Subject: toy quadcopter with propeller guards

We mould technical plastic parts for toy brands and run a small metal shop. Now we want an aircraft of our own: a four-rotor toy with propeller guards, for beginners who fly in halls, living rooms and, on calm days, gardens. We plan 30,000 a year. It should cost us no more than 35 euros with its battery, without the hand controller.

It has to use the pack we already buy: two-cell lithium-polymer, 7.4 V, 2,000 mAh, 115 g, 81 x 34 x 18 mm, with an XT60 plug. Packs vary by 1.5 mm in length either way, and old ones swell by up to 2 mm in thickness. The pilot must be able to change the pack without tools. We want nine minutes of hovering from one charge and 100 m of radio reach.

Our clip-on camera weighs 100 g. It hooks into two slots in the belly, each 16 x 2.5 mm, side by side at 13 mm centres, and needs 80 mm of height under the belly when the aircraft stands on the floor.

Ready to fly without the camera, it may weigh 800 g and must fit within 550 x 550 x 210 mm. If it drifts into a wall at 0.5 m/s, the blades must not touch. The pilot must be able to tell front from rear at dusk. Legs, guards and propellers will get broken, so customers must be able to replace them at home with ordinary hand tools, and see which propeller belongs where.

Our largest press takes a part of 320 x 320 mm. Assembly is by hand, and we have no plastic welding. Please keep bearings and fasteners to standard catalogue sizes.

---

**What the aircraft has to lift**

I set a mass budget of 600 g. Adding up the pieces gives an estimate of about 765 g, which weighs 0.765 x 9.81 = 7.5 N, or 8.5 N with the camera. To climb and steer I want about 1.4 times the loaded weight, 11.9 N. The drives give 2.7 N from each rotor, 10.8 N in all: 1.4 times the weight without the camera, but only 1.3 with it.

**Decisions**

1. **Rotors at the corners.** The propellers are 230 mm across and neighbouring axes stand 247.5 mm apart, which leaves 17.5 mm between tip circles. Each axis is then 175 mm from the centre. With the arms on the diagonals, the plan over the guards is 497 mm square. Arms pointing forward and sideways would give 2 x (175 + 124.7) = 599 mm, over the 550 limit. Propellers of about 256 mm would just fill the limit, but a guard rim's flex grows with the cube of its span, so it would be some 40% softer.

2. **Large, slow propellers.** Ideal hover power for four 230 mm discs is about 33 W. It rises as the diameter falls: 100 mm propellers would need 75 W before any loss. Nine minutes at 86 W takes 12.9 Wh of the pack's 14.8 Wh, so small propellers lose.

3. **Brushed motors with one gear stage.** A propeller takes an estimated 0.039 N m at 5,000 rpm. The motor gives 7.5 mN m at 5 A and 30,000 rpm, too little to drive it directly. Through 66:11 = 6:1 at 90% it gives 0.0405 N m. Brushless motors could drive directly, but each needs a three-phase controller. A brushed one needs a single transistor, and the 35 euro aim decides for it.

4. **One moulding holds motor and rotor bearings.** The gears have module 0.4 and run at 15.45 mm centres with 0.05 mm of play. If the motor sat in one shell and the bearings in another, a flexing arm would alter the mesh. The carrier is PA6-GF30, with two MR63 bearings 20 mm apart. Tooth force is 0.039 / 0.0132 = 3.0 N. On a 3.5 mm acetal face that is 3.0 / (3.5 x 0.4 x 0.4) = 5.4 MPa, with a form factor of 0.4; acetal teeth bear about 20.

5. **Lift path.** Lift runs from the propeller hub through the lock nut and shaft to an E-clip, a shim and the lower bearing, which is pushed up against a shoulder. Two flats on a polycarbonate sleeve carry the torque, so the nut carries none.

6. **Two shells, separate guards.** The body is 290 mm square and fits the press. Guards moulded with it would make a 497 mm part. Separate guards can also be replaced, and one design serves all four pods. The shells are ABS with 1.4 mm walls. Lift bends an arm's neck by only 2.7 x 45 = 122 N mm, so moulding and knocks set the wall.

7. **Rim in the plane of the blades.** A rim below the blades would let a table edge reach them over its top. This one stands from 23 to 29 mm above the seam, level with the tips and 4.7 mm clear of them. It is 5 mm wide, as 3.3 mm would let a wall at 0.5 m/s push it into the blades. It spans 54.5° to each side of the arm. A flat wall can meet it up to 45° off the arm, so the rim always touches first. The spokes are 17 mm deep at the root, in PP-GF30. On its own a guard would leave the inner side of its rotor open to fingers, so a bow 3.3 mm wide closes each rim toward the body. It is screwed on from above, with two screws into the guard's rim and one into the upper shell. Neighbouring bows pass 1.5 mm apart.

8. **Battery bay from the rear.** The pack lies on three rails under two ledges, with 2.2 mm left for swelling. A 10 mm foam cushion, squeezed to about 7, takes up the differences in length. The door has a sprung catch, so no tool is needed. The XT60 pair is joined outside the bay and then lies on top of the pack.

9. **Legs.** The seam stands 148 mm above the floor and the belly 51 mm below the seam, so the camera has 97 mm. The legs are ABS I-sections with rubber pads. Each has two pegs for location and two screws.

10. **Electronics and leads.** The 58 x 52 mm board sits on four posts above the bay. Its 2.4 GHz aerial is 31 mm, a quarter wave. Each motor has a pair of leads along the hollow arm to a keyed plug. Motors on one diagonal stand half a turn round, which reverses their polarity. Supply leads are 16 AWG for an estimated 20 A at full throttle; the XT60 is rated at 30 A. A motor transistor that failed short could otherwise be stopped only by unplugging the pack, so one more transistor, of 3 milliohm, stands ahead of all four. It cuts the supply when a motor draws current unbidden or the switch is off, and costs 20 x 0.003 = 0.06 V at full throttle. No lead crosses a moving joint. Lamp strips shine green in front and red behind.

**How each piece is made at 30,000 aircraft a year**

- Shells, door, pod covers, legs, propellers, hub caps: ABS, injection moulded. The vents taper along the mould's opening, so they need no slides. The lower shell needs one slide for the bay and two for the hinge bores.
- Guards and bows (PP-GF30), carriers (PA6-GF30), wheels (acetal), lenses (PC): injection moulded.
- Rotor shaft: headed from 23MnB4 wire, knurled, threaded, grooved, hardened and ground. The PC sleeve is moulded over it.
- Pinion: brass C360, turned and hobbed. Hinge pins: stainless wire, cut and knurled.
- Foot pads and pack cushion: die cut from strip.
- Boards: FR4, etched and populated.
- Bought: motors, MR63 bearings, shims, DIN 6799 clips, ISO 10511 M3 lock nuts, ISO 7089 washers, screws, JST plugs and sockets, XT60 connectors, aerial, switch, pack.

**Assembly, from the drives outward**

1. Press the bearings into the carrier by their outer rings, and the pinion onto the motor. The 5.5 mm pinion passes through the carrier's 6.2 mm hole, so the motor goes in complete, with two M2 screws.
2. Press the wheel onto the sleeved shaft, add a shim, slide it through the bearings, then fit the second shim and the clip.
3. Fit lenses, lamp boards, switch and cushion in the lower shell, then the four drives.
4. Drop the supply lead through the window in the bay's roof, screw down the board and plug in the leads.
5. Close the shells: 16 screws from below, four from above.
6. Fit pod covers, guards, bows, door, pack and legs.
7. Fit propellers, washers, nuts and caps.

For service, a leg comes off with two screws, a bow with three and a guard with four. A propeller needs its cap pulled off and a 5.5 mm spanner.

**Check against the brief**

- Size: met, 497 x 497 x 190 mm.
- Mass: estimated 765 g as modelled, 165 over my own budget. The thermistors and their leads may add 5. That makes 770 g, only 30 under 800, and the board's components aren't drawn. Not shown until a complete aircraft is weighed.
- Pack: met. There is 2.2 mm for swelling, the cushion stays squeezed over the whole range of lengths, and it changes without tools.
- Nine minutes: to be tested. Scaled from an estimated 10 A for 690 g, hovering at 765 g takes 10 x (765 / 690)^1.5 = 11.7 A, or 1.75 Ah of the 2.0. With the camera it takes 14.0 A, or 2.1 Ah: missed. Shedding the 80 g named below would bring that to 1.8.
- Camera: slots as given and 97 mm of height, met. At 865 g with the camera, thrust is 10.8 / 8.5 = 1.3 times the weight, under the 1.4 I want. About 80 g must come off, or the drives must give 11.9 N; climb and steering are then to be tested.
- Radio reach: to be tested.
- Wall at 0.5 m/s: not shown. By the sum below the rim gives 4.5 of its 4.7 mm, which leaves 0.2 for warp and runout. It must grow outward, where 26 mm a side is free, and then pass a push test on the first mouldings. 900 g, the most it may weigh with the camera, carry 113 mJ at 0.5 m/s, so the rim may give at most 4.7² / (2 x 113) = 0.098 mm/N. Midway between spokes a rim 3.3 mm wide would give an estimated 0.21 mm/N and absorb only 53 mJ before it met the blades. About 0.04 of that is the spokes' own flex; the rest falls with the cube of the rim's width. At 5 mm it gives 0.04 + 0.17 x (3.3 / 5)³ = 0.089 mm/N and absorbs 4.7² / (2 x 0.089) = 124 mJ.
- Front from rear: by colour; how far off it can be told at dusk is to be tested.
- Home repair: met. One dimple or two on hub and pod pair the propellers.
- Press size: met, 290 mm. No welding: met. Standard bearings and fasteners: met.
- Cost: not costed. Parts and assembly time must be priced against the 35 euros before tools are ordered. Brushed motors, common parts for all four pods and die-cut pads serve it. The 86 screws work against it.

Weak spots, all still open:

- The motors have only about 4% torque in hand at full speed. They run hot and need a rest between packs. A thermistor on each must bar a start until it has cooled; a heat run has to set the limit.
- The legs will yield in a flat drop of about 0.4 m, by estimate. They need thicker flanges, unless the buyer, still to be asked, is content with spares.
- The closed rims ward fingers off from the sides only. From above and below the blades stay within reach, as the motors have no lift to spare for bars; box and leaflet must warn of it. That doesn't remove the hazard: bars, and drives that can lift them, have to be worked out before release.
- A bow runs free for 275 mm between screws. Scaled from the rim's 116 mm span it gives 0.17 x (275 / 116)³ = 2.3 mm/N, so a finger presses it into the blades with about 2 N. It must be stayed from the body or tied to its neighbours, then push tested.

Open point, not yet in the model that follows:

- Thermistors: no release without them. Their seats on the motors, the run of their leads along the arms and their places on the board have to be worked out.

design.py (build123d, millimetres) builds the pieces and their assembly, and ends with product, the parts list, where each made piece names the folder of its shop programs. Its other words: bodies: what moves as one, the first standing still; joins: how the copies of a body hold; joints: a tree, each at 0 in the pose drawn; after: joints that move first; holds_by: the pair that keeps a setting, or hand, or load; stops: copies that meet at the end of a range; couples: gears, screws, belts and cables; cables: drawn only; order: each copy with the way it comes from, and how far; show: about six seconds of the product at work; limbs: a latch, tab or flap that bends as part of its piece; yearly: how many are made in a year; spec: the ratings, loads, sizes and flows of such a product; drives: what moves each axis; tools: tool points with their payload; balances: it walks, flies, swims or balances. Part 1 of 2:

FILE: design.py
"""Toy quadcopter with four geared brushed drives and propeller guards, 350 mm between opposite rotors.

+X is the front. Shell heights count from the seam between the shells. In an arm's frame X runs along the arm from the
body's centre; in a pod's frame X runs the same way from the rotor axis.
"""

import functools
import math

from build123d import *


# ---------------------------------------------------------------- layout
ROTOR_R = 175  # body centre to rotor axis
SEAM_Z = 148  # seam above the floor
ARMS = {"front left": 45, "rear left": 135, "rear right": 225, "front right": 315}
BLADE_ANGLES = (132, 50.5, 127.5, 40)  # where each propeller stands
SENSES = (-1, 1, -1, 1)  # 1: anticlockwise from above
WALL, DRAFT, RIB = 1.4, 0.6, 1.0
PLAY = 0.15  # a side, between mouldings

# ---------------------------------------------------------------- shells
# Half an arm from the waist to the rotor axis
STATIONS = [  # rim x, y; crease x, y; spine x; height; fall to the crease; kink at the crease; depth
    (37.3, 37.3, 19.5, 19.5, 0, 27.0, 1.4, 0.36, 28.0),
    (44, 32.2, 27, 13.0, 13, 26.7, 1.4, 0.36, 27.8),
    (53, 27.7, 38, 8.3, 30, 25.3, 1.1, 0.34, 27.0),
    (65, 24.0, 54, 6.0, 50, 22.3, 0.8, 0.28, 25.3),
    (80, 20.6, 73, 5.2, 71, 18.6, 0.6, 0.14, 22.6),
    (97, 17.1, 94, 5.0, 94, 15.1, 0.5, 0, 19.4),
    (114, 14.6, 114, 5.0, 114, 13.0, 0.5, 0, 17.0),
    (130, 13.3, 130, 5.0, 130, 12.0, 0.5, 0, 15.6),
    (143, 13.7, 143, 6.0, 143, 11.6, 0.5, 0, 15.0),
    (154, 16.4, 154, 8.5, 154, 11.5, 0.4, 0, 15.0),
    (164.5, 20.0, 164.5, 10.4, 164.5, 11.5, 0.3, 0, 15.0),
    (ROTOR_R, 21.5, ROTOR_R, 11.0, ROTOR_R, 11.5, 0.3, 0, 15.0),
]
FULLNESS = {1: 0.55, -1: 0.68}  # of the upper and the lower flank
RIM_LEAN = 3  # degrees
LIP_H, LIP_T, LIP_PLAY = 1.0, 0.65, 0.15
DOME_R, DOME_FOOT, DOME_TOP, DOME_EDGE = 14.3, 6, 17.5, 3.5  # over the gears
DOME_BORE, OIL_HOLE, OIL_X = 10, 3, -10.5
ROOT_VENTS = ((72.2, 21.2), (75.3, 20.4), (78.4, 19.6), (81.5, 18.9))
NECK_VENTS = ((142.6, 12.0), (147.3, 13.0), (152.0, 14.4))
ROOT_VENT, NECK_VENT = (7, 1.1, -57), (9.5, 1.5, -42)  # length, width, slant
VENT_SILL, ARC_SILL = 3.5, 5
ARC_R, ARC_W, ARC_FROM, ARC_TO = 18.6, 2.4, 28, 76
ARC_INBOARD = ((-13.6, 15.2), (-7, 17.7), (0, 18.5))
SCOOP_X, SCOOP_L, SCOOP_W, SCOOP_FLOOR = 114, 4.4, 11, 11.5
SPRUE_D = 4  # inside the crown, cut off level with the seam
MARKS, MARK_D, MARK_DEPTH = {1: 1, -1: 2}, 1.5, 0.4  # dimples on hub and dome, by sense, that pair a propeller with its pod
DOME_MARK_R, HUB_MARK_R = 7, 4.5
TOP_SCREW_X, TOP_SEAT, DISH_D = -22, 7, 6.4  # the seat's height

# Bosses for 2 mm thread-forming screws
SCREW_D, SHORT_SCREW, LONG_SCREW = 2, 6, 10
LONG_PILOT, LONG_BOSS = 7.8, 9
PILOT_D, CLEAR_D, BOSS_D, WELL_D, WELL_WALL = 1.6, 2.3, 4.4, 4.2, 1.1
TIP_SCREW_X, RIB_X = 16.3, 91
SHELL_SCREWS = ((58, 16), (58, -16), (RIB_X, 0), (ROTOR_R + TIP_SCREW_X, 0))
PILOT_DEPTHS = (14, 14, 14, 7.5)
WIRE_Z, MOTOR_WIRE_Y, LAMP_WIRE_Y = -3, 8.4, 5.4

# Underside of a pod
DRUM_Z, DRUM_R, DRUM_TAIL_R = -19, 20, 15
HATCH_R, HATCH_TAIL_R = 7.2, 12.5
EARS = ((-3, 16), (-3, -16))
SPIGOT_D, SPIGOT_H = 3.6, 0.8
COVER_Z, COVER_WALL, COVER_TAPER, EAR_R = -34.2, 1.2, 2, 2.7
COVER_VENTS, COVER_VENT = (-21, -14, -7), (9, 3.5)

# Battery bay and door
BAY_REAR, BAY_FRONT, BELLY_Z, ROOF_Z = -51.8, 39.6, -51, -14.2
BAY_W, BAY_TOP, BAY_FLOOR, BAY_DRAFT = 37.2, -15.6, -49.5, 0.5
MOUTH_TOP, MOUTH_NOTCH = -14.5, 2.8
RAILS, RAIL_X, RAIL_Z = (-11, 0, 11), -44, -45.7
LEDGE_Y, LEDGE_Z = 12.5, -24.1  # they keep the pack down, and leave it 2.2 to swell
ROOF_WINDOW, KEEPER_X = (15.5, 30.6), 0.6  # the catch hooks over its rear edge, and the supply lead comes down through it
CAMERA_SLOTS, CAMERA_SLOT = ((0, 6.5), (0, -6.5)), (16, 2.5)
HINGE_X, HINGE_Z, KNUCKLE_R, KNUCKLE_L = -49.1, -48.2, 2.3, 8
HINGE_PIN_D, HINGE_PIN_L, HINGE_PIN_Y, HINGE_PIN_PRESS, HINGE_PIN_KNURL = 2, 8, 12.1, 0.03, 5.5
DOOR_W, DOOR_T, DOOR_OPEN = 36.8, 1.8, 198
TAB_L, TAB_W, TAB_T = 7.6, 8, 1.6
LATCH_T, LATCH_BARB, LATCH_FACE, LATCH_BAR, LATCH_SWING = 1.2, 0.8, 1.4, 3, 6.5  # the barb draws back as it ducks, so its face has room behind the keeper
LATCH_SPAN, LATCH_GAP = 24, 11.6  # over and between the two springs, which lie between the supply leads
LATCH_BEND, LATCH_R, LATCH_ROOT, LATCH_STOP = (11, 28.2), 1.85, 26.2, 28.9  # from the hinge
PACK, PACK_X, PACK_LEAD_X, PULL_TAB = (81, 34, 18), -7.9, -36, (0.3, 14, 21)
CUSHION, CUSHION_R = (12, 24, 10), 2  # squeezed to 7; it takes up packs from 79 to 83 long
XT60, XT60_PITCH, XT60_KEY, XT60_X = (15.6, 8.2), 7.2, 2.4, 8  # the mated pair lies on the pack
XT60_SHROUD, XT60_NOSE, XT60_GRIP, XT60_CUP = 16, 7.8, 8.2, (4.6, 5)
SUPPLY_D, LOOP_Y, LOOP_Z, DROP_X = 2.6, 13.3, -19.3, -39.5  # 16 AWG

# Power switch
SWITCH_AT, SWITCH_PAD, SWITCH_PAD_Z, SWITCH_Z = (0, 31), (28, 11), -29, -21.5
SWITCH_BODY, SWITCH_EARS, SWITCH_THROW, KNOB = (10.6, 5.8, 5), 7.5, 3, (3, 3, 10)

# Lamps
LAMP_X, LAMP_Z, LAMP_SCREW = 119, -8.5, 20
LENS, LENS_DEPTH, LENS_WALL = (33, 10), 12, 1.2
LAMP_BOARD = (46, 12, 0.8)
LAMP_PADS = ((-12, 1.6), (-12, -1.6))

# Control board
BOARD, BOARD_Z, BOARD_HOLE = (58, 52, 1.6), -9, (18.5, 10.8)
MOTOR_SOCKET, LAMP_SOCKET, SWITCH_SOCKET = (23, 19.6), (25, 10.3), (0, 22)
VH_PITCH, PH_PITCH = 3.96, 2  # JST VH and PH
BATTERY_PADS = ((-25.5, 3.9), (-25.5, -3.9))
AERIAL_AT, AERIAL_L = (26, 0), 31

# ---------------------------------------------------------------- legs
LEG_SKEWS = (-7, -19, -7, -19)  # each leg stands turned clockwise of its arm, alike on each diagonal
LEG_X, LEG_Z = 71, -27
LEG_PLATE, LEG_PEGS, LEG_SCREWS, PEG_D, PEG_L = (32, 24, 3.2), ((-8, 0), (8, 0)), ((0, 9), (0, -9)), 4, 6
LEG_ROWS = [(-1.2, 3.5, 18, 13), (-14, 15, 17, 12.4), (-34, 30, 15, 11.6), (-58, 45, 13, 10.8), (-82, 58, 11.5, 10.2),
            (-102, 67, 10.3, 9.8), (-118, 73, 9.5, 9.5)]  # z, middle x, length, width
LEG_FLANGE, LEG_CROWN, LEG_WEB = 2.6, 1.1, 1.8
FOOT_X, FOOT_R, FOOT_HEEL, COLLAR_R = 74, 12.7, 8.5, 7
FOOT_T, PAD_T, COLLAR_H = 3.6, 1.5, 4.2

# ---------------------------------------------------------------- guards
GUARD_R = 124.7
GUARD_RIM, GUARD_SPAN, SPOKE_W = 5, 54.5, 2.8
GUSSET_R, CORNER_R = 7, 3
SPOKE_FLARE, POST_SPANS = 0.15, (3, 1.6)  # degrees; the posts join the middle and the outer spokes to the rim
RIM_Z, RIM_H = 23, 6  # the rim stands round the blades' tips
KNEE, KNEE_H = (116, 19.8), 5  # where a spoke turns up to the rim, 4.5 below the tips
ROOT_R, ROOT_BORE, ROOT_SPAN, ROOT_T = 21.7, 9.6, 62, 9
HEEL_R, HEEL_H = 20.15, 8  # a collar round the pod's drum, against which the spokes bear
GUARD_SCREWS, GUARD_SEAT, ROOT_WALL = ((12.2, 7.9), (12.2, -7.9)), 3, 2.2
BOW_R, BOW_FROM = 123, 56  # neighbouring bows pass 1.5 apart; degrees off the arm at which a bow starts
BOW_LUG_AT, BOW_LUG_SPAN, BOW_LUG_T = 55, 14, 2  # the lugs lie on the guard's rim
BOW_SCREWS = ((78.7, 93.8), (78.7, -93.8))

# ---------------------------------------------------------------- drive
MODULE, PINION_TEETH, GEAR_TEETH, SHIFT, PRESSURE_ANGLE = 0.4, 11, 66, 0.35, 20
PINION_BACKLASH, GEAR_BACKLASH = 0.02, 0.08
MESH_PLAY = 0.05  # on the centres, for the tolerance of the mouldings
MOTOR_X = -MODULE * (PINION_TEETH + GEAR_TEETH) / 2 - MESH_PLAY
MOTOR_D, MOTOR_FLATS, MOTOR_L, MOTOR_PILOT, MOTOR_SCREW_Y, MOTOR_SHAFT, MOTOR_TAG_Y = 20.4, 15.4, 28, 6.15, 6, 2, 6
PINION_Z, PINION_L, PINION_BORE, PINION_CHAMFER = 3.8, 5, 2, 0.2
MOTOR_KNURL = 2.02
CARRIER_T, CUP_H, TOWER_D, TOWER_BORE = 2, 5, 9, 4.7
BEARING, BEARING_Z, BEARING_PRESS = (3, 6, 2.5), (0.5, -19.5), 0.04  # MR63
BALL_D, RACE_R = 1, 0.52  # the balls, and the groove that they run in
JOURNAL_PLAY = 0.01  # off the shaft, which slides through both bearings without a press
JOURNAL_D = BEARING[0] - JOURNAL_PLAY
SHIM = (3, 4.2, 0.3)
GEAR_HUB_Z, GEAR_HUB_D, GEAR_Z, GEAR_W, GEAR_WEB, GEAR_BORE = 3.4, 6.6, 4.5, 3.5, 1.5, 3.02
GEAR_NOSE = (4.4, 0.3)  # the thrust face, which stands proud of the gate
GEAR_RIM_R, GEAR_HOLES, GEAR_HOLE_R, GEAR_HOLE_D = 11, 5, 7.2, 4.6
SHAFT_Z, SHAFT_L, KNURL_D, KNURL_Z, END_FLOAT = -22, 59, 3.1, 4, 0.6
SHUT_OFF = 1.5  # left plain to each side of the sleeve's foot and below its top, where its mould seals
THREAD_D, THREAD_PITCH, THREAD_L, HUB_WASHER = 3, 0.5, 6.5, (3.2, 7, 0.5)  # M3
GROOVE_D, GROOVE_W, CLIP_T = 2.3, 0.65, 0.6  # DIN 6799 2.3
SLEEVE_Z, SLEEVE_D, SEAT_D, SEAT_FLATS = 11, 8, 6.5, 5.3

# ---------------------------------------------------------------- propellers
PROP_R, PROP_Z, HUB_D, HUB_H, TIP_R = 115, 26, 17.5, 10, 2.5
BLADE_ROWS = [  # radius, leading edge, trailing edge, rise between them, thickness
    (3.5, 6.6, -6.6, 0, 3.6), (8, 7.1, -7.3, 0, 3.6), (13, 8.2, -8.8, 2.2, 3.6), (19, 9.5, -10.5, 4.9, 3.4),
    (26, 10.6, -11.7, 6.8, 3.1), (34, 11.1, -12.1, 7.3, 2.8), (44, 10.7, -11.6, 7.2, 2.7), (56, 9.9, -10.7, 6.6, 2.4),
    (70, 8.9, -9.6, 5.3, 2.1), (85, 7.7, -8.4, 4.0, 1.8), (100, 6.4, -7.0, 2.9, 1.5), (PROP_R, 5.0, -5.5, 2.0, 1.3),
]
BLADE_EDGE, BLADE_CAMBER = 0.8, 0.055
HUB_BORE_R, HUB_BOSS_D, HUB_DRAFT = 7.1, 9, 1.6
CAP_D, CAP_H, CAP_WALL, CAP_RING = 14, 11, 1.1, 1.6
CAP_LEG_SPAN, CAP_BARB, CAP_RAMP = 36, 0.5, 50

CENTRED_ON_TOP = (Align.CENTER, Align.CENTER, Align.MIN)
CENTRED_BELOW = (Align.CENTER, Align.CENTER, Align.MAX)
LEG_PLACES = [Rot(0, 0, angle) * Pos(LEG_X, 0, LEG_Z) * Rot(0, 0, skew) for angle, skew in zip(ARMS.values(), LEG_SKEWS)]
BOARD_TOP = BOARD_Z + BOARD[2]
BOARD_HOLES = [(i * BOARD_HOLE[0], j * BOARD_HOLE[1]) for i in (1, -1) for j in (1, -1)]
SWITCH_SCREWS = [(SWITCH_AT[0] + i * SWITCH_EARS, SWITCH_AT[1]) for i in (1, -1)]
LAMP_SCREWS = [(LAMP_X + i * LAMP_SCREW, 0) for i in (1, -1)]
MOTOR_SCREWS = [(MOTOR_X, j * MOTOR_SCREW_Y) for j in (1, -1)]
SPOKE_ROOT = SPOKE_W + 2 * GUARD_R * math.tan(math.radians(SPOKE_FLARE))
SOLE_Z = -SEAM_Z - LEG_Z + PAD_T  # below a leg's root
SHAFT_TOP, SEAT_Z, SEAT_TOP = SHAFT_Z + SHAFT_L, PROP_Z - HUB_H / 2 - 0.25, PROP_Z + HUB_H / 2 - WALL
THREAD_BLANK = THREAD_D - 0.65 * THREAD_PITCH
GROOVE_TOP = GEAR_HUB_Z - (BEARING_Z[0] + BEARING[2] - BEARING_Z[1] + 2 * SHIM[2]) - END_FLOAT + GROOVE_W - CLIP_T
CORNERS = ((1, 1), (-1, 1), (-1, -1), (1, -1))  # of the board, in the order of the arms
MOTOR_SOCKETS = [(i * MOTOR_SOCKET[0], j * MOTOR_SOCKET[1], 90 - 90 * j) for i, j in CORNERS]  # x, y, turn
SMALL_SOCKETS = [*((i * LAMP_SOCKET[0], j * LAMP_SOCKET[1], -90 * i) for i, j in CORNERS), (*SWITCH_SOCKET, 0)]


# ================================================================ shared features
def tan(degrees):
    return math.tan(math.radians(degrees))


def polar(r, degrees):
    return r * math.cos(math.radians(degrees)), r * math.sin(math.radians(degrees))


def turned(points, angle=360):
    """The outline (r, z) revolved about Z, evenly to both sides of +X."""
    with BuildPart() as part:
        with BuildSketch(Plane.XZ.rotated((0, 0, -angle / 2))):
            Polygon(*points, align=None)
        revolve(axis=Axis.Z, revolution_arc=angle)
    return part.part


def pin(d, z0, z1, draft=DRAFT):
    """A round boss or core pin, d across at z0, that widens toward z1."""
    return turned([(0, z0), (d / 2, z0), (d / 2 + abs(z1 - z0) * tan(draft), z1), (0, z1)])


def socket(d, mouth, end, lead=0.3):
    """A drafted blind hole with a lead-in at its mouth."""
    way = math.copysign(1, end - mouth)
    return turned([(0, mouth), (d / 2 + lead, mouth), (d / 2, mouth + way * lead), (d / 2 - abs(end - mouth) * tan(DRAFT), end), (0, end)])


def tapered(sketch, z0, z1, draft=DRAFT):
    """The sketch at z0, extruded to z1 and narrowing on the way."""
    with BuildPart() as part:
        extrude(sketch, abs(z1 - z0), dir=(0, 0, 1), taper=draft)
    return Pos(0, 0, z0) * (part.part if z1 > z0 else part.part.mirror(Plane.XY))


def slot(length, width):
    with BuildSketch() as sketch:
        SlotOverall(length, width)
    return sketch.sketch


def egg(r, tail_r):
    """The outline round a circle on the rotor axis and one on the motor axis."""
    turn = math.degrees(math.acos((tail_r - r) / -MOTOR_X))
    (ax, ay), (bx, by) = polar(r, turn), polar(tail_r, turn)
    with BuildSketch() as sketch:
        with BuildLine():
            ThreePointArc((ax, -ay), (r, 0), (ax, ay))
            Line((ax, ay), (MOTOR_X + bx, by))
            ThreePointArc((MOTOR_X + bx, by), (MOTOR_X - tail_r, 0), (MOTOR_X + bx, -by))
            Line((MOTOR_X + bx, -by), (ax, -ay))
        make_face()
    return sketch.sketch


def on_arms(places=((0, 0),), x=0):
    """Each place of an arm's frame, moved out by x, on all four arms."""
    return [Rot(0, 0, angle) * Pos(x + u, v) for angle in ARMS.values() for u, v in places]


def on_pods(places=((0, 0),)):
    return on_arms(places, ROTOR_R)


def marks(sense, r, z, angle):
    """One dimple for an anticlockwise rotor and two for a clockwise one, at r from the axis in the face at z."""
    count, pitch = MARKS[sense], math.degrees(1.7 * MARK_D / r)
    return [Pos(*polar(r, angle + pitch * (k - (count - 1) / 2))) * pin(MARK_D, z - MARK_DEPTH, z + 0.1) for k in range(count)]


def both_sides(shape):
    return [shape, shape.mirror(Plane.XZ)]


# ================================================================ the body's skin
def faired(steps=3):
    """Stations between the given ones, on curves that meet their mirror images smoothly at both ends."""
    second, last = STATIONS[1], STATIONS[-2]
    before = (second[1], second[0], second[3], second[2], -second[4], *second[5:])
    after = (2 * ROTOR_R - last[0], last[1], 2 * ROTOR_R - last[2], last[3], 2 * ROTOR_R - last[4], *last[5:])
    rows, out = [before, *STATIONS, after], []
    for k in range(len(STATIONS) - 1):
        for t in [i / steps for i in range(steps + (k == len(STATIONS) - 2))]:
            value = [b + t * (c - a) / 2 + t * t * (a - 2.5 * b + 2 * c - d / 2) + t ** 3 * (1.5 * (b - c) + (d - a) / 2) for a, b, c, d in zip(*rows[k:k + 4])]
            rate = [(c - a) / 2 + t * (2 * a - 5 * b + 4 * c - d) + 3 * t * t * (1.5 * (b - c) + (d - a) / 2) for a, b, c, d in zip(*rows[k:k + 4])]
            out.append((value, rate))
    return out


def body_section(value, rate, side, inset, base):
    """Crown from the spine to the crease, then the flank down to the rim."""
    rim_x, rim_y, crease_x, crease_y, spine_x, height, fall, kink, depth = value
    top, climb = (height, rate[5]) if side > 0 else (depth, rate[8])
    fall, kink = (fall, kink) if side > 0 else (fall * 0.6, 0)
    top -= inset
    rim = Vector(rim_x, rim_y) + Vector(rate[1], -rate[0]).normalized() * inset
    spine, crease = Vector(spine_x, 0), Vector(crease_x, crease_y)
    middle = top + climb / rate[4] * (crease_x - spine_x) / 2
    edge, full, run = top - fall, FULLNESS[side], rim - crease
    slope = 2 * (middle - edge) / (crease - spine).length
    at = lambda point, z: (point.X, point.Y, side * z)
    crown = Edge.make_bezier(at(spine, top), at((spine + crease) / 2, middle), at(crease, edge))
    flank = Edge.make_bezier(at(crease, edge), at(crease + run * full, edge - (slope + kink) * run.length * full),
                             at(rim - run.normalized() * edge * full * tan(RIM_LEAN), edge * full), at(rim, base))
    return Wire([crown, flank])


def round_the_body(shapes):
    """Half an arm's shapes, mirrored and set on all four arms."""
    return [half.rotate(Axis.Z, angle) for shape in shapes for half in both_sides(shape) for angle in ARMS.values()]


@functools.cache
def skin(side, inset=0.0, base=0.0):
    """The body above (1) or below (-1) the seam as one solid, inset from the outer face; its rim lies base from the seam."""
    sections = [body_section(value, rate, side, inset, base) for value, rate in faired()]
    nose = [Face.revolve(edge, -90, Axis((ROTOR_R, 0, 0), (0, 0, 1))) for edge in sections[-1].edges()]
    faces = round_the_body([*Shell.make_loft(sections).faces(), *nose])
    rim = [e for face in faces for e in face.edges() if all(abs((e @ t).Z - side * base) < 1e-4 for t in (0, 0.5, 1))]
    solid = Solid(Shell([*faces, Face(Wire(rim))]))
    return solid.fix()


def rim_outline(inset):
    """The body's plan at the seam, inset from the outer face."""
    points = [body_section(value, rate, 1, inset, 0) @ 1 for value, rate in faired()]
    nose = Edge.make_three_point_arc(points[-1], Vector(ROTOR_R, 0) + Vector(polar(points[-1].Y, 45)), (ROTOR_R + points[-1].Y, 0))
    return Face(Wire(round_the_body([Edge.make_spline(points, [polar(1, -45), (1, 0)], scale=False), nose])))


def vent(size, at):
    """One slanted cooling slot that runs up from its sill through the flank."""
    length, width, slant = size
    return Pos(*at) * Rot(0, 0, slant) * tapered(slot(length + 0.3, width + 0.3), VENT_SILL + 14, VENT_SILL)


def rib(x, y, length, angle, z0, z1, thick=RIB):
    """An upright rib about (x, y), from its root at z0 to its free edge at z1."""
    with BuildSketch() as plan:
        Rectangle(length, thick + 2 * abs(z1 - z0) * tan(DRAFT) * 0.8)
    return Pos(x, y) * Rot(0, 0, angle) * tapered(plan.sketch, z0, z1)


# ================================================================ upper shell
def dome(inset):
    with BuildPart() as part:
        with BuildSketch(Plane.XZ) as profile:
            Polygon((0, DOME_FOOT), (DOME_R - inset, DOME_FOOT), (DOME_R - 1 - inset, DOME_TOP - inset), (0, DOME_TOP - inset), align=None)
            fillet(profile.vertices().group_by(Axis.Y)[-1].sort_by(Axis.X)[-1], DOME_EDGE - inset)
        revolve(axis=Axis.Z)
    return part.part.rotate(Axis.Z, 20)


def scoop(grow):
    """The half-moon on an arm's back."""
    with BuildSketch() as sketch:
        with BuildLine():
            ThreePointArc((-grow, -SCOOP_W / 2 - grow), (SCOOP_L + grow, 0), (-grow, SCOOP_W / 2 + grow))
            Line((-grow, SCOOP_W / 2 + grow), (-grow, -SCOOP_W / 2 - grow))
        make_face()
    return sketch.sketch


@functools.cache
def upper_outside():
    with BuildPart() as part:
        add(skin(1))
        with Locations(*on_pods()):
            add(dome(0))
        with Locations(*on_pods([(-BOW_R, 0)])):
            add(pin(BOSS_D, RIM_Z, RIM_Z - 5))  # seat for the bow's eye
    return part.part


@functools.cache
def upper_room():
    """The hollow of the upper shell, round its bosses and ribs."""
    with BuildPart() as fittings:
        with Locations(*SHELL_SCREWS):
            add(pin(BOSS_D, 0, 24))
        add(rib(RIB_X, 0, 40, 90, 17, 4))
        add(rib(SHELL_SCREWS[0][0], 0, 56, 90, 24, 14.5))
        add(rib(ROTOR_R + TIP_SCREW_X + 3, 0, 6, 0, 12, LIP_H + 1))
        with Locations((ROTOR_R + TOP_SCREW_X, 0)):
            add(pin(WELL_D + 2 * WELL_WALL, TOP_SEAT, DOME_TOP - 5))
        with Locations((ROTOR_R - BOW_R, 0)):
            add(pin(BOSS_D, RIM_Z - LONG_BOSS, RIM_Z))
        with Locations((SCOOP_X, 0)):
            add(tapered(scoop(WALL), SCOOP_FLOOR + 3, SCOOP_FLOOR - WALL, 5))
        for place, depth in zip(SHELL_SCREWS, PILOT_DEPTHS):
            with Locations(place):
                add(socket(PILOT_D, 0, depth), mode=Mode.SUBTRACT)
    with BuildPart() as part:
        add(skin(1, WALL, -1))
        extrude(Pos(0, 0, -2) * rim_outline(LIP_T), 2 + LIP_H + LIP_PLAY, dir=(0, 0, 1))  # rebate for the lip
        with Locations(*on_pods()):
            add(dome(WALL))
        with Locations(*on_arms()):
            add(fittings.part, mode=Mode.SUBTRACT)
        add(pin(SPRUE_D, 0, STATIONS[0][5]), mode=Mode.SUBTRACT)
    return part.part


@functools.cache
def upper_openings():
    """Vents, scoop, screw well and holes of all four arms."""
    with BuildSketch() as arcs:
        with BuildLine(mode=Mode.PRIVATE):
            outboard = CenterArc((0, 0), ARC_R, ARC_FROM, ARC_TO - ARC_FROM)
            inboard = ThreePointArc(*ARC_INBOARD)
        SlotArc(outboard, ARC_W + 0.2)
        SlotArc(inboard, ARC_W + 0.2)
    head = TOP_SEAT + WALL
    with BuildPart() as arm:
        add([half for at in ROOT_VENTS for half in both_sides(vent(ROOT_VENT, at))])
        add([half for at in NECK_VENTS for half in both_sides(vent(NECK_VENT, at))])
        with Locations((SCOOP_X, 0)):
            add(tapered(scoop(0.4), SCOOP_FLOOR + 2.5, SCOOP_FLOOR, 15))
        with Locations((ROTOR_R, 0)):
            add([half for face in arcs.faces() for half in both_sides(tapered(face, ARC_SILL + 8, ARC_SILL))])
            add(pin(DOME_BORE, DOME_TOP - WALL - 0.5, DOME_TOP + 1))
        with Locations((ROTOR_R + OIL_X, 0)):
            add(pin(OIL_HOLE, DOME_TOP - 4.5, DOME_TOP + 1))
        with Locations((ROTOR_R - BOW_R, 0)):
            add(socket(PILOT_D, RIM_Z, RIM_Z - LONG_PILOT))
        with Locations((ROTOR_R + TOP_SCREW_X, 0)):
            add(turned([(0, TOP_SEAT - 0.5), (CLEAR_D / 2, TOP_SEAT - 0.5), (CLEAR_D / 2, head), (WELL_D / 2, head),
                        (WELL_D / 2 + 0.05, head + 2.4), (DISH_D / 2 + 0.5, head + 3.4), (0, head + 3.4)]))
    dimples = [pod * mark for pod, sense in zip(on_pods(), SENSES) for mark in marks(sense, DOME_MARK_R, DOME_TOP, 0)]
    return [*(place * solid for place in on_arms() for solid in arm.solids()), *dimples]


def make_upper_shell():
    with BuildPart() as part:
        add(upper_outside())
        add(upper_room(), mode=Mode.SUBTRACT)
        add(upper_openings(), mode=Mode.SUBTRACT)
    return part.part


# ================================================================ lower shell
def bay_plan(rear, grow):
    """The belly box in plan; it narrows toward the front as the bay does."""
    front, half = BAY_FRONT + grow, BAY_W / 2 + grow
    narrow = lambda x: half - (x - HINGE_X) * tan(BAY_DRAFT)
    with BuildSketch() as plan:
        Polygon((rear, -narrow(rear)), (front, -narrow(front)), (front, narrow(front)), (rear, narrow(rear)), align=None)
        fillet(plan.vertices().group_by(Axis.X)[-1], grow + 0.5)
    return plan.sketch


def leg_pad(inset):
    return tapered(slot(LEG_PLATE[0] + 2.2 - 2 * inset, LEG_PLATE[1] + 2.2 - 2 * inset), 12, inset, 3)


def switch_pad(inset):
    return Pos(*SWITCH_AT) * tapered(slot(SWITCH_PAD[0] + 1 - 2 * inset, SWITCH_PAD[1] + 1 - 2 * inset), SWITCH_PAD_Z + 11, SWITCH_PAD_Z + inset, 3)


def drum(inset):
    """The flat-bottomed step under a pod."""
    with BuildPart() as part:
        add(tapered(egg(DRUM_R + 0.2 - inset, DRUM_TAIL_R + 0.2 - inset), -3 - inset / 2, DRUM_Z + inset, 0.8))
        if not inset:
            fillet(part.edges().group_by(Axis.Z)[0], 0.8)
    return part.part


@functools.cache
def lower_outside():
    with BuildPart() as belly:
        add(tapered(bay_plan(BAY_REAR - 0.4, WALL + 0.5), -2, BELLY_Z))
        fillet(belly.faces().sort_by(Axis.Z)[0].edges().sort_by(Axis.X)[1:], 1.5)
    with BuildPart() as rebate:
        Box(2.2 * ROTOR_R, 2.2 * ROTOR_R, 2 * LIP_H, align=CENTRED_ON_TOP)
        extrude(rim_outline(LIP_T + LIP_PLAY), 2 * LIP_H, dir=(0, 0, 1), mode=Mode.SUBTRACT)
    with BuildPart() as part:
        add(skin(-1, 0, -LIP_H))
        add(rebate.part, mode=Mode.SUBTRACT)
        add([belly.part, switch_pad(0), *(place * leg_pad(0) for place in LEG_PLACES), *(place * drum(0) for place in on_pods())])
    return part.part


@functools.cache
def lower_room():
    """The hollow of the lower shell, round the bay, bosses, wells and ribs."""
    with BuildPart() as fittings:
        with Locations(*SHELL_SCREWS):
            add(pin(WELL_D + 2 * WELL_WALL, 0, LEG_Z - 2))
        add(rib(RIB_X, 0, 40, 90, -22, WIRE_Z + 2))
        add([rib(x, y * 1.45, 10, 90, LEG_Z, WIRE_Z) for x, y in SHELL_SCREWS[:2]])
        with Locations((RIB_X, 7.1, WIRE_Z - 1), (RIB_X, -7.1, WIRE_Z - 1)):
            Box(4, 5.2, 4, align=CENTRED_ON_TOP, mode=Mode.SUBTRACT)  # notches for the leads
        with Locations((LAMP_X, 0)):
            add(tapered(slot(LENS[0] + 3.1, LENS[1] + 3.1), DRUM_Z, LAMP_Z))
        with Locations(*LAMP_SCREWS):
            add(pin(BOSS_D + 0.2, LAMP_Z, DRUM_Z))
            add(socket(PILOT_D, LAMP_Z, LAMP_Z - 4.8), mode=Mode.SUBTRACT)
        with Locations((ROTOR_R, 0)):
            with Locations(*EARS):
                add([pin(BOSS_D + 0.4, 0, DRUM_Z), pin(SPIGOT_D, SPIGOT_H, 0)])
                add(socket(PILOT_D, SPIGOT_H, -9), mode=Mode.SUBTRACT)
            add([rib(x * 1.2, y * 1.2, 4, math.degrees(math.atan2(y, x)), DRUM_Z, -1.5, 3) for x, y in EARS])
            add(rib(TIP_SCREW_X + 4, 0, 3.6, 0, DRUM_Z, -1.5, 4.4))
            with Locations(*GUARD_SCREWS):
                add(pin(BOSS_D, DRUM_Z + LONG_BOSS, DRUM_Z))
            add([rib(x * 1.2, y * 1.2, 4, math.degrees(math.atan2(y, x)), DRUM_Z, DRUM_Z + LONG_BOSS - 0.8, 2) for x, y in GUARD_SCREWS])
    with BuildPart() as leg_seat:
        with Locations(*LEG_PEGS):
            add(pin(PEG_D + 2 * (PLAY + WELL_WALL), PEG_L + 1.8, -1))
        with Locations(*LEG_SCREWS):
            add(pin(BOSS_D, LONG_BOSS, -1))
        add([rib(0, 0, LEG_PLATE[1] + 1, 90, 0, PEG_L + 1, 1.2), rib(0, 0, 2 * LEG_PEGS[1][0], 0, 0, PEG_L - 1)])
    with BuildPart() as bay:
        add(tapered(bay_plan(BAY_REAR - 12, WALL + 0.2), BELLY_Z + 2, ROOF_Z))
        add(rib(HINGE_X - 5, 0, BAY_W + 2.4, 90, ROOF_Z - 1, MOUTH_TOP + WALL, 13))  # lintel over the door
        for places, top, foot, grip in ((BOARD_HOLES, BOARD_Z, ROOF_Z, 5.3), (SWITCH_SCREWS, SWITCH_Z, SWITCH_PAD_Z, 6.2)):
            with Locations(*places):
                add(pin(BOSS_D + 0.2, top, foot))
                add(socket(PILOT_D, top, top - grip), mode=Mode.SUBTRACT)
    with BuildSketch() as window:
        with Locations((HINGE_X + KEEPER_X - 0.1, 0)):
            RectangleRounded(*ROOF_WINDOW, 1, align=(Align.MIN, Align.CENTER))
    with BuildPart() as part:
        add(skin(-1, WALL, -LIP_H - 1))
        add([switch_pad(WALL), *(place * leg_pad(WALL) for place in LEG_PLACES), *(place * drum(WALL) for place in on_pods())])
        add([bay.part, *(place * fittings.part for place in on_arms()), *(place * leg_seat.part for place in LEG_PLACES)], mode=Mode.SUBTRACT)
        add(tapered(window.sketch, -6, BAY_TOP - 1))
    return part.part


@functools.cache
def lower_openings():
    """Screw wells, sockets, windows and vents that open downward."""
    well = lambda depth: turned([(0, 0.5), (CLEAR_D / 2, 0.5), (CLEAR_D / 2, -WALL), (WELL_D / 2, -WALL), (WELL_D / 2 + depth * tan(DRAFT), -WALL - depth), (0, -WALL - depth)])
    with BuildPart() as arm:
        add([half.mirror(Plane.XY) for at in ROOT_VENTS for half in both_sides(vent(ROOT_VENT, at))])
        with Locations(*SHELL_SCREWS):
            add(well(26))
        with Locations((LAMP_X, 0)):
            add(tapered(slot(LENS[0] + 0.5, LENS[1] + 0.5), DRUM_Z - 2, LAMP_Z + 0.5))
        with Locations((ROTOR_R, 0)):
            add(tapered(egg(HATCH_R, HATCH_TAIL_R), DRUM_Z - 0.5, DRUM_Z + WALL + 0.5))
            with Locations(*EARS):
                add(socket(PILOT_D, DRUM_Z, DRUM_Z + 8.8))
            with Locations(*GUARD_SCREWS):
                add(socket(PILOT_D, DRUM_Z, DRUM_Z + LONG_PILOT))
    with BuildPart() as belly:
        with Locations(*CAMERA_SLOTS):
            add(tapered(slot(*CAMERA_SLOT), BELLY_Z - 0.5, BAY_FLOOR + 1))
        with Locations((*SWITCH_AT, SWITCH_PAD_Z - 0.5)):
            Box(KNOB[0] + SWITCH_THROW + 1, KNOB[1] + 1, WALL + 1, align=CENTRED_ON_TOP)
        with Locations(*LEG_PLACES):
            with Locations(*LEG_PEGS):
                add(socket(PEG_D + 2 * PLAY, 0, PEG_L + 0.5, 0.4))
            with Locations(*LEG_SCREWS):
                add(socket(PILOT_D, 0, LONG_PILOT))
    return [*(place * solid for place in on_arms() for solid in arm.solids()), *belly.solids()]


@functools.cache
def bay_tunnel():
    """The battery bay, and the mouth in which the door lies. The pack lies between rails and ledges, and its leads and plug above it."""
    along, length = Plane.YZ.offset(HINGE_X), BAY_FRONT - HINGE_X
    with BuildPart() as part:
        with BuildSketch(along):
            with Locations((0, (BAY_TOP + BAY_FLOOR) / 2)):
                RectangleRounded(BAY_W, BAY_TOP - BAY_FLOOR, 1.2)
        with BuildSketch(along.offset(length)):
            with Locations((0, (BAY_TOP + BAY_FLOOR) / 2)):
                RectangleRounded(BAY_W - 2 * length * tan(BAY_DRAFT), BAY_TOP - BAY_FLOOR - 2 * length * tan(BAY_DRAFT), 0.4)
        loft()
        with BuildSketch(Plane.XZ):
            Polygon((HINGE_X - 20, MOUTH_TOP + 0.3), (HINGE_X - 20, BELLY_Z - 1), (HINGE_X + MOUTH_NOTCH, BELLY_Z - 1), (HINGE_X + MOUTH_NOTCH, BAY_TOP - 2),
                    (HINGE_X, BAY_TOP - 2), (HINGE_X, MOUTH_TOP), align=None)
        extrude(amount=BAY_W / 2 + 0.05, both=True)
        ends = [(x, (x - RAIL_X) * tan(BAY_DRAFT)) for x in (RAIL_X, BAY_FRONT)]
        for y in RAILS:
            for x, grow in ends:
                with BuildSketch(Plane.YZ.offset(x)):
                    with Locations((y, RAIL_Z + grow)):
                        Rectangle(RIB + 2 * grow, 6, align=(Align.CENTER, Align.MAX))
            loft(mode=Mode.SUBTRACT)
        for side in (1, -1):
            for x, grow in ends:
                with BuildSketch(Plane.YZ.offset(x)):
                    with Locations((side * (LEDGE_Y + BAY_W / 4), LEDGE_Z + RIB / 2)):
                        Rectangle(BAY_W / 2 + 2 * grow, RIB + 2 * grow)
            loft(mode=Mode.SUBTRACT)
    return part.part


def hinge_bores():
    return both_sides(Pos(HINGE_X, BAY_W / 2 - 0.5, HINGE_Z) * Rot(-90, 0, 0) * pin(HINGE_PIN_D + 0.2, 0, 4))


def make_lower_shell():
    with BuildPart() as part:
        add(lower_outside())
        add(lower_room(), mode=Mode.SUBTRACT)
        add([*lower_openings(), bay_tunnel(), *hinge_bores()], mode=Mode.SUBTRACT)
    return part.part


# ================================================================ door, covers, lenses
def latch_wedge():
    """The widths of the catch's tab, cross bar and two springs, with draft to both sides of the door's inner face."""
    reach, top = LATCH_BEND[0] + LATCH_R + 1, MOUTH_TOP - HINGE_Z + 2
    lean = reach * tan(DRAFT)
    with BuildPart() as part:
        with BuildSketch():
            Polygon((0, LATCH_GAP / 2), (reach, LATCH_GAP / 2 + lean), (reach, LATCH_SPAN / 2 - lean), (0, LATCH_SPAN / 2), align=None)
            mirror(about=Plane.XZ)
        extrude(amount=top, dir=(0, 0, 1))
        with BuildSketch(Plane.XY.offset(LATCH_STOP)):
            Polygon((0, TAB_W / 2), (-reach, TAB_W / 2 - lean), (-reach, lean - TAB_W / 2), (0, -TAB_W / 2), align=None)
            Rectangle(LATCH_BAR, LATCH_GAP + 1, align=(Align.MIN, Align.CENTER))
        extrude(amount=top - LATCH_STOP, dir=(0, 0, 1))
    return part.part


def make_battery_door():
    """About its hinge; the pack bears on its flat back. Pressing the tab down to its stop bends two U-springs, one each side of the pack's leads, and draws the barb out of the bay's roof."""
    top, roof, (bend_x, bend_z) = MOUTH_TOP - HINGE_Z - 0.4, BAY_TOP - HINGE_Z, LATCH_BEND
    inner, back = LATCH_R - LATCH_T, roof - 0.4
    with BuildPart() as latch:
        with BuildSketch(Plane.XZ):
            with BuildLine():
                Polyline((bend_x, bend_z - inner), (0, LATCH_ROOT + LATCH_T), (0, LATCH_ROOT), (bend_x, bend_z - LATCH_R))
                ThreePointArc((bend_x, bend_z - LATCH_R), (bend_x + LATCH_R, bend_z), (bend_x, bend_z + LATCH_R))
                Polyline((bend_x, bend_z + LATCH_R), (LATCH_FACE + 2.8, back - 0.1), (LATCH_FACE + 0.5, roof + LATCH_BARB), (LATCH_FACE, roof + LATCH_BARB),
                         (LATCH_FACE, back), (-TAB_L, back - 0.1), (-TAB_L, back - TAB_T + 0.1), (LATCH_FACE, back - TAB_T), (bend_x, bend_z + inner))
                ThreePointArc((bend_x, bend_z + inner), (bend_x + inner, bend_z), (bend_x, bend_z - inner))
            make_face()
        extrude(amount=LATCH_SPAN, both=True)
        add(latch_wedge(), mode=Mode.INTERSECT)
    with BuildPart() as part:
        with BuildSketch(Plane.YZ):
            with Locations((0, -WALL)):
                RectangleRounded(DOOR_W, top + WALL, 0.5, align=(Align.CENTER, Align.MIN))
            with Locations((0, LATCH_ROOT + LATCH_T)):
                Rectangle(LATCH_SPAN + 2, top, align=(Align.CENTER, Align.MIN), mode=Mode.SUBTRACT)
            Rectangle(TAB_W, LATCH_STOP, align=(Align.CENTER, Align.MIN))  # stop under the tab
        extrude(amount=-DOOR_T)
        add(latch.part)
        with Locations((0, (DOOR_W - KNUCKLE_L) / 2), (0, (KNUCKLE_L - DOOR_W) / 2)):
            Cylinder(KNUCKLE_R, KNUCKLE_L, rotation=(90, 0, 0))
        add(knuckle_bores(), mode=Mode.SUBTRACT)
    return part.part


def knuckle_bores():
    mouth, r = DOOR_W / 2, (HINGE_PIN_D - HINGE_PIN_PRESS) / 2
    return both_sides(Rot(-90, 0, 0) * turned([(0, HINGE_PIN_Y), (r, HINGE_PIN_Y), (r, mouth - 0.3), (r + 0.3, mouth), (0, mouth)]))


def hinge_pin_outline():
    r = HINGE_PIN_D / 2
    return [(0, 0), (r - 0.3, 0), (r, 0.3), (r, HINGE_PIN_L - 0.3), (r - 0.3, HINGE_PIN_L), (0, HINGE_PIN_L)]


def make_hinge_pin():
    """Its knurled end grips the door's knuckle, and its plain end turns in the shell."""
    with BuildPart() as part:
        with BuildSketch(Plane.XZ):
            Polygon(*hinge_pin_outline(), align=None)
        revolve(axis=Axis.Z)
    return part.part


def make_pack_cushion():
    """Stuck to the bay's front wall, it presses the pack against the door, and pushes it out when the door opens."""
    with BuildPart() as part:
        with BuildSketch():
            RectangleRounded(*CUSHION[:2], CUSHION_R)
        extrude(amount=CUSHION[2])
    return part.part


def cover_room():
    with BuildPart() as part:
        add(tapered(egg(HATCH_R - COVER_WALL, HATCH_TAIL_R - COVER_WALL), DRUM_Z + 2, COVER_Z + COVER_WALL, COVER_TAPER))
        fillet(part.edges().group_by(Axis.Z)[0], 2.5)
    return part.part


def make_pod_cover():
    """The vented hood over the motor's brush end, in a pod's frame."""
    with BuildPart() as part:
        add(tapered(egg(HATCH_R, HATCH_TAIL_R), DRUM_Z - 0.5, COVER_Z, COVER_TAPER))
        fillet(part.edges().group_by(Axis.Z)[0], 2.5 + COVER_WALL)
        with BuildSketch(Plane.XY.offset(DRUM_Z)):
            add(egg(HATCH_R + WALL, HATCH_TAIL_R + WALL))
            with Locations((EARS[0][0], 0)):
                SlotCenterToCenter(2 * EARS[0][1], 2 * EAR_R, rotation=90)
            with Locations(*EARS):
                Circle(CLEAR_D / 2, mode=Mode.SUBTRACT)
        extrude(amount=-WALL)
        add(tapered(egg(HATCH_R - PLAY, HATCH_TAIL_R - PLAY), DRUM_Z, DRUM_Z + COVER_WALL, 8))  # lip
        add(cover_room(), mode=Mode.SUBTRACT)
        with BuildSketch(Plane.XY.offset(COVER_Z - 1)):
            with Locations(*[(x, 0) for x in COVER_VENTS]):
                SlotOverall(*COVER_VENT, rotation=90)
        extrude(amount=COVER_WALL + 2, mode=Mode.SUBTRACT)
    return part.part


def lens_tub(inset):
    with BuildPart() as part:
        add(tapered(slot(LENS[0] - 2 * inset, LENS[1] - 2 * inset), inset * 1.5, inset - LENS_DEPTH))
        fillet(part.edges().group_by(Axis.Z)[0], 3.2 - inset)
    return part.part


def make_lamp_lens():
    with BuildPart() as part:
        with BuildSketch():
            RectangleRounded(LAMP_BOARD[0], LENS[1] + 2.6, 4)
            with GridLocations(2 * LAMP_SCREW, 1, 2, 1):
                Circle(CLEAR_D / 2, mode=Mode.SUBTRACT)
        extrude(amount=LENS_WALL)
        add(lens_tub(0))
        add(lens_tub(LENS_WALL), mode=Mode.SUBTRACT)
    return part.part


# ================================================================ legs and guards
def foot_plan(inset=0.0):
    r = FOOT_R - inset
    with BuildSketch() as plan:
        with BuildLine():
            ThreePointArc(polar(r, -86), (r, 0), polar(r, 86))
            Polyline(polar(r, 86), (inset - FOOT_HEEL, 3), (inset - FOOT_HEEL, -3), polar(r, -86))
        make_face()
        fillet(plan.vertices(), 1.5)
    return plan.sketch


def plate_underside(y):
    """The height of a leg's root plate from below; it has draft to both sides."""
    return abs(y) * tan(DRAFT) - LEG_PLATE[2]


def make_leg():
    """From the middle of its root plate; the column is an I-section with crowned flanges."""
    length, width, thick = LEG_PLATE
    with BuildPart() as plate:
        extrude(slot(length, width), -thick)
        with BuildSketch(Plane.YZ):
            Polygon((-width, 0), (-width, plate_underside(width)), (0, -thick), (width, plate_underside(width)), (width, 0), align=None)
        extrude(amount=length, both=True, mode=Mode.INTERSECT)
    with BuildPart() as foot:
        extrude(foot_plan(), FOOT_T, dir=(0, 0, 1))
        with BuildSketch(Plane.YZ):
            Polygon((-FOOT_R - 1, 0), (FOOT_R + 1, 0), (FOOT_R + 1, WALL), (0, FOOT_T), (-FOOT_R - 1, WALL), align=None)
        extrude(amount=2 * FOOT_R, both=True, mode=Mode.INTERSECT)
    with BuildPart() as part:
        for z, x, long, wide in LEG_ROWS:
            tip, root = long / 2 - LEG_CROWN, long / 2 - LEG_FLANGE
            with BuildSketch(Plane.XY.offset(z).shift_origin((x, 0, z))):
                with BuildLine():
                    for i in (1, -1):
                        ThreePointArc((i * tip, -i * wide / 2), (i * long / 2, 0), (i * tip, i * wide / 2))
                        Polyline(*[(i * u, i * v) for u, v in ((tip, wide / 2), (root + 0.25, wide / 2), (root, LEG_WEB / 2), (-root, LEG_WEB / 2), (-root - 0.25, wide / 2), (-tip, wide / 2))])
                make_face()
        loft()
        add([plate.part, Pos(FOOT_X, 0, SOLE_Z) * foot.part])
        with Locations((LEG_ROWS[-1][1], 0, SOLE_Z)):
            add(turned([(0, 1), (COLLAR_R, 1), (COLLAR_R - 0.6, COLLAR_H - 0.7), (0, COLLAR_H)]))
        with Locations(*LEG_PEGS):
            add(peg(PEG_D, PEG_L))
        with Locations(*LEG_SCREWS):
            Cylinder(CLEAR_D / 2, thick, align=CENTRED_BELOW, mode=Mode.SUBTRACT)
    return part.part


def peg(d, length):
    tip = d / 2 - length * tan(DRAFT)
    return turned([(0, 0), (d / 2, 0), (tip, length - 0.5), (tip - 0.4, length), (0, length)])


def make_foot_pad():
    with BuildPart() as part:
        extrude(foot_plan(0.6), PAD_T, dir=(0, 0, 1))
    return part.part


def guard_back():
    """(r, z) along the top of root plate, heel and spokes, then out under the rim."""
    heel = DRUM_Z + HEEL_H
    return [(ROOT_BORE, DRUM_Z), (HEEL_R, DRUM_Z), (HEEL_R + HEEL_H * tan(1), heel), (ROOT_R + 0.5, heel), KNEE, (GUARD_R - GUARD_RIM - 0.5, RIM_Z), (GUARD_R + 1, RIM_Z)]


def sector(r, start, end, inset):
    """A sector whose straight sides lie inset from the rays at start and end."""
    shift = math.degrees(math.asin(inset / r))
    apex = polar(inset / math.sin(math.radians((end - start) / 2)), (start + end) / 2)
    with BuildSketch() as sketch:
        with BuildLine():
            ThreePointArc(polar(r, start + shift), polar(r, (start + end) / 2), polar(r, end - shift))
            Polyline(polar(r, end - shift), apex, polar(r, start + shift))
        make_face()
    return sketch.sketch


def guard_pockets():
    """They core the root out between the spokes, from below up to the screws' seats."""
    with BuildSketch() as plan:
        add(sector(ROOT_R - ROOT_WALL - 0.4, 0, GUARD_SPAN, SPOKE_W / 2))
        Circle(ROOT_BORE + ROOT_WALL, mode=Mode.SUBTRACT)
        fillet(plan.vertices(), 1)
    return both_sides(tapered(plan.sketch, DRUM_Z - ROOT_T - 1, DRUM_Z - GUARD_SEAT))


def guard_outline(grow):
    """The guard in plan. Its outer spokes are wider toward the root by what draft takes from them there."""
    with BuildSketch() as outline:
        add(sector(GUARD_R + grow, SPOKE_FLARE - GUARD_SPAN, GUARD_SPAN - SPOKE_FLARE, -SPOKE_ROOT / 2 - grow))
        fillet(outline.vertices().group_by(Axis.X)[-1], CORNER_R + 1.5 + grow)
    return outline.sketch


def guard_window(grow):
    """The opening between two spokes."""
    with BuildSketch() as window:
        add(sector(GUARD_R - GUARD_RIM + grow, -SPOKE_FLARE, GUARD_SPAN + SPOKE_FLARE, SPOKE_ROOT / 2 - grow))
        fillet(window.vertices().sort_by(Axis.X)[-1], GUSSET_R + grow)
        fillet(window.vertices().sort_by(Axis.Y)[-1], CORNER_R + grow)
    return window.sketch

def make_guard():
    """In a pod's frame: three spokes, deepest at their root on the pod's drum, rise under the blades and carry the rim in the blades' plane."""
    sole, (knee_r, knee_z) = DRUM_Z - ROOT_T, KNEE
    bottom, top = sole - 0.5, RIM_Z + 0.5
    lean = (top - bottom) * tan(DRAFT)
    gap = tapered(sector(GUARD_R + 5, POST_SPANS[0], GUARD_SPAN - POST_SPANS[1], 0.1), knee_z - 2 * KNEE_H, top)
    with BuildPart() as rim:
        add(tapered(guard_outline(0), RIM_Z, RIM_Z + RIM_H + 1))
        inner = GUARD_R - GUARD_RIM
        add(turned([(inner, RIM_Z), (GUARD_R + 1, RIM_Z), (GUARD_R + 1, RIM_Z + RIM_H - 2), (GUARD_R - 1, RIM_Z + RIM_H), (inner + 0.6, RIM_Z + RIM_H), (inner + 0.1, RIM_Z + RIM_H - 0.6)], 180), mode=Mode.INTERSECT)
    with BuildPart() as part:
        add(tapered(guard_outline(-0.05), top, bottom))
        add([*both_sides(tapered(guard_window(lean + 0.05), bottom, top)), *both_sides(gap)], mode=Mode.SUBTRACT)
        add(tapered(sector(ROOT_R, -ROOT_SPAN, ROOT_SPAN, 0), DRUM_Z + HEEL_H + 0.5, bottom))
        add(turned([*guard_back(), (GUARD_R + 1, RIM_Z - 2), (knee_r + 1, knee_z - KNEE_H), (ROOT_R + 0.5, sole), (ROOT_BORE + ROOT_T * tan(2 * DRAFT), sole)], 180), mode=Mode.INTERSECT)
        add(rim.part)
        with Locations(*BOW_SCREWS):
            add(socket(PILOT_D, RIM_Z + RIM_H, RIM_Z + 1), mode=Mode.SUBTRACT)
        with Locations((TIP_SCREW_X, 0, DRUM_Z)):
            add(peg(PEG_D + 0.35, 3))  # enters the screw well at the pod's tip
        with Locations(*[(x, y, DRUM_Z) for x, y in GUARD_SCREWS]):
            Cylinder(CLEAR_D / 2, ROOT_T, align=CENTRED_BELOW, mode=Mode.SUBTRACT)
        add(guard_pockets(), mode=Mode.SUBTRACT)
    return part.part


def make_guard_bow():
    """In a pod's frame: it closes the rim toward the body. Two lugs lie on the guard's rim, and an eye on the upper shell."""
    inner, top, seat = GUARD_R - GUARD_RIM, RIM_Z + RIM_H, RIM_Z + GUARD_SEAT
    lean = RIM_H * tan(DRAFT)
    lug = turned([(inner + 0.2, top), (GUARD_R, top), (GUARD_R - 0.05, top + BOW_LUG_T), (inner + 0.25, top + BOW_LUG_T)], BOW_LUG_SPAN)
    with BuildPart() as part:
        add(turned([(inner, RIM_Z), (BOW_R, RIM_Z), (BOW_R - lean, top), (inner + lean, top)]).rotate(Axis.Z, 180))
        add(tapered(sector(GUARD_R + 5, -BOW_FROM, BOW_FROM, 0), RIM_Z - 1, top + 1), mode=Mode.SUBTRACT)
        add(both_sides(lug.rotate(Axis.Z, BOW_LUG_AT)))
        with Locations((-BOW_R, 0)):
            add(pin(WELL_D + 2 * WELL_WALL, top, RIM_Z))
            add(turned([(0, RIM_Z - 0.5), (CLEAR_D / 2, RIM_Z - 0.5), (CLEAR_D / 2, seat), (WELL_D / 2, seat), (WELL_D / 2 + 0.05, top + 0.5), (0, top + 0.5)]), mode=Mode.SUBTRACT)
        with Locations(*[(x, y, top) for x, y in BOW_SCREWS]):
            Cylinder(CLEAR_D / 2, BOW_LUG_T, align=CENTRED_ON_TOP, mode=Mode.SUBTRACT)
    return part.part


# ================================================================ drive
def can_plan(grow):
    """The flat-sided motor can."""
    with BuildSketch() as plan:
        Circle(MOTOR_D / 2 + grow)
        Rectangle(MOTOR_FLATS + 2 * grow, 2 * MOTOR_D, mode=Mode.INTERSECT)
    return plan.sketch


def make_drive_carrier():
    """In a pod's frame: motor cup, bearing tower and two wings in one moulding."""
    seat, (upper, lower), width = (BEARING[1] - BEARING_PRESS) / 2, BEARING_Z, BEARING[2]
    ear_x, ear_y = EARS[0]
    with BuildPart() as part:
        with BuildSketch():
            with Locations((MOTOR_X, 0)):
                add(can_plan(WALL + 0.1))
            wing = [(MOTOR_X + 2, MOTOR_D / 2), (ear_x - 1.5, ear_y + 2), (ear_x + 2.3, ear_y + 1), (TOWER_D / 2 + 1.5, 2.5)]
            Polygon(*[(x, -y) for x, y in wing], *wing[::-1], align=None)
            with Locations(*EARS):
                Circle(EAR_R + 0.2)
        extrude(amount=CARRIER_T)
        with Locations((MOTOR_X, 0)):
            add(tapered(can_plan(WALL), 0, -CUP_H))
        add([pin(TOWER_D, lower, 0), pin(TOWER_D, upper + width, CARRIER_T)])
        add([rib(-1, 0, 2 * ear_y - 8, 90, 0, -3), rib(-TOWER_D / 2 - 1, 0, 3, 0, 0, -CUP_H + 0.5)])
        with Locations((TOP_SCREW_X, 0)):
            add(pin(BOSS_D, TOP_SEAT, CARRIER_T))
            add(socket(PILOT_D, TOP_SEAT, 1.2), mode=Mode.SUBTRACT)
        with Locations((MOTOR_X, 0)):
            add(tapered(can_plan(2 * PLAY), -CUP_H - 0.5, 0, 1.5), mode=Mode.SUBTRACT)
            Cylinder(MOTOR_PILOT / 2 + 0.04, CARRIER_T, align=CENTRED_ON_TOP, mode=Mode.SUBTRACT)
        with Locations(*MOTOR_SCREWS, *EARS):
            Cylinder(CLEAR_D / 2, CARRIER_T, align=CENTRED_ON_TOP, mode=Mode.SUBTRACT)
        with Locations(*EARS):
            add(socket(SPIGOT_D + 2 * PLAY, 0, SPIGOT_H, 0.2), mode=Mode.SUBTRACT)
        add(turned([(0, lower), (seat + 0.3, lower), (seat, lower + 0.3), (seat, lower + width), (TOWER_BORE / 2 + 0.18, lower + width), (TOWER_BORE / 2, upper),
                    (seat, upper), (seat, upper + width - 0.3), (seat + 0.3, upper + width), (0, upper + width)]), mode=Mode.SUBTRACT)  # seats for two MR63
    return part.part


def tip_radius(teeth, shift):
    return MODULE * (teeth / 2 + 1 + shift)


def toothed(teeth, shift, backlash):
    """An involute spur wheel with a tooth on +X."""
    angle = math.radians(PRESSURE_ANGLE)
    base, tip = MODULE * teeth / 2 * math.cos(angle), tip_radius(teeth, shift)
    root, involute = tip - 2.25 * MODULE, lambda a: math.tan(a) - a
    half = lambda r: math.degrees((math.pi / 2 + 2 * shift * math.tan(angle) - backlash / MODULE) / teeth + involute(angle) - involute(math.acos(min(base / r, 1))))
    start = max(root, base)
    with BuildSketch() as sketch:
        with BuildLine():
            for k in range(teeth):
                at = lambda r, side, k=k: polar(r, 360 * k / teeth + side * half(r))
                for side in (-1, 1):
                    ThreePointArc(*[at(r, side) for r in (start, (start + tip) / 2, tip)])
                    if start > root:
                        Line(at(root, side), at(start, side))
                RadiusArc(at(tip, -1), at(tip, 1), -tip)
                RadiusArc(at(root, 1), at(root, -1, k + 1), -root)
        make_face()
    return sketch.sketch


def make_main_gear():
    r, end, top = GEAR_BORE / 2, GEAR_HUB_Z - GEAR_Z, SLEEVE_Z - GEAR_Z
    with BuildPart() as part:
        extrude(toothed(GEAR_TEETH, -SHIFT, GEAR_BACKLASH), GEAR_W, dir=(0, 0, 1))
        add(pin(2 * GEAR_RIM_R, GEAR_WEB, GEAR_W, 5), mode=Mode.SUBTRACT)
        add([pin(GEAR_HUB_D, top, GEAR_WEB), pin(GEAR_HUB_D, end + GEAR_NOSE[1], 0), pin(GEAR_NOSE[0], end, end + 2 * GEAR_NOSE[1])])
        fillet(part.edges().filter_by_position(Axis.Z, 0, GEAR_WEB + 0.01).filter_by(lambda edge: edge.is_closed), GEAR_WEB / 3)
        with PolarLocations(GEAR_HOLE_R, GEAR_HOLES):
            Cylinder(GEAR_HOLE_D / 2, GEAR_W, align=CENTRED_ON_TOP, mode=Mode.SUBTRACT)
        add(turned([(0, -2), (r, -2), (r, top - 0.3), (r + 0.3, top), (0, top)]), mode=Mode.SUBTRACT)
    return part.part


def make_pinion():
    tip, bore, c = tip_radius(PINION_TEETH, SHIFT), PINION_BORE / 2, PINION_CHAMFER
    with BuildPart() as part:
        extrude(toothed(PINION_TEETH, SHIFT, PINION_BACKLASH), PINION_L, dir=(0, 0, 1))
        add(turned([(bore + c, 0), (tip - c, 0), (tip + c, 2 * c), (tip + c, PINION_L - 2 * c), (tip - c, PINION_L), (bore, PINION_L), (bore, c)]), mode=Mode.INTERSECT)
    return part.part


def make_rotor_shaft():
    """Hardened. From its lower end: clip groove, ground journal, a knurl for the gear and one for the sleeve, then the M3 thread for the hub nut."""
    r, knurl, groove, shoulder, thread = JOURNAL_D / 2, KNURL_D / 2, GROOVE_TOP - SHAFT_Z, SEAT_TOP - SHAFT_Z, THREAD_D / 2
    with BuildPart() as part:
        with BuildSketch(Plane.XZ):
            Polygon((0, 0), (r - 0.25, 0), (r, 0.3), (r, groove - GROOVE_W), (GROOVE_D / 2, groove - GROOVE_W), (GROOVE_D / 2, groove), (r, groove),
                    (r, KNURL_Z - SHAFT_Z - 0.3), (knurl, KNURL_Z - SHAFT_Z), (knurl, shoulder), (THREAD_BLANK / 2, shoulder + 0.4), (THREAD_BLANK / 2, SHAFT_L - THREAD_L),
                    (thread, SHAFT_L - THREAD_L), (thread, SHAFT_L - 0.3), (thread - 0.3, SHAFT_L), (0, SHAFT_L), align=None)
        revolve(axis=Axis.Z)
    return part.part


def seat_plan(grow):
    """The propeller's seat. Its two flats key the hub, so the lock nut carries lift but no torque."""
    with BuildSketch() as plan:
        Circle(SEAT_D / 2 + grow)
        Rectangle(2 * SEAT_D, SEAT_FLATS + 2 * grow, mode=Mode.INTERSECT)
    return plan.sketch
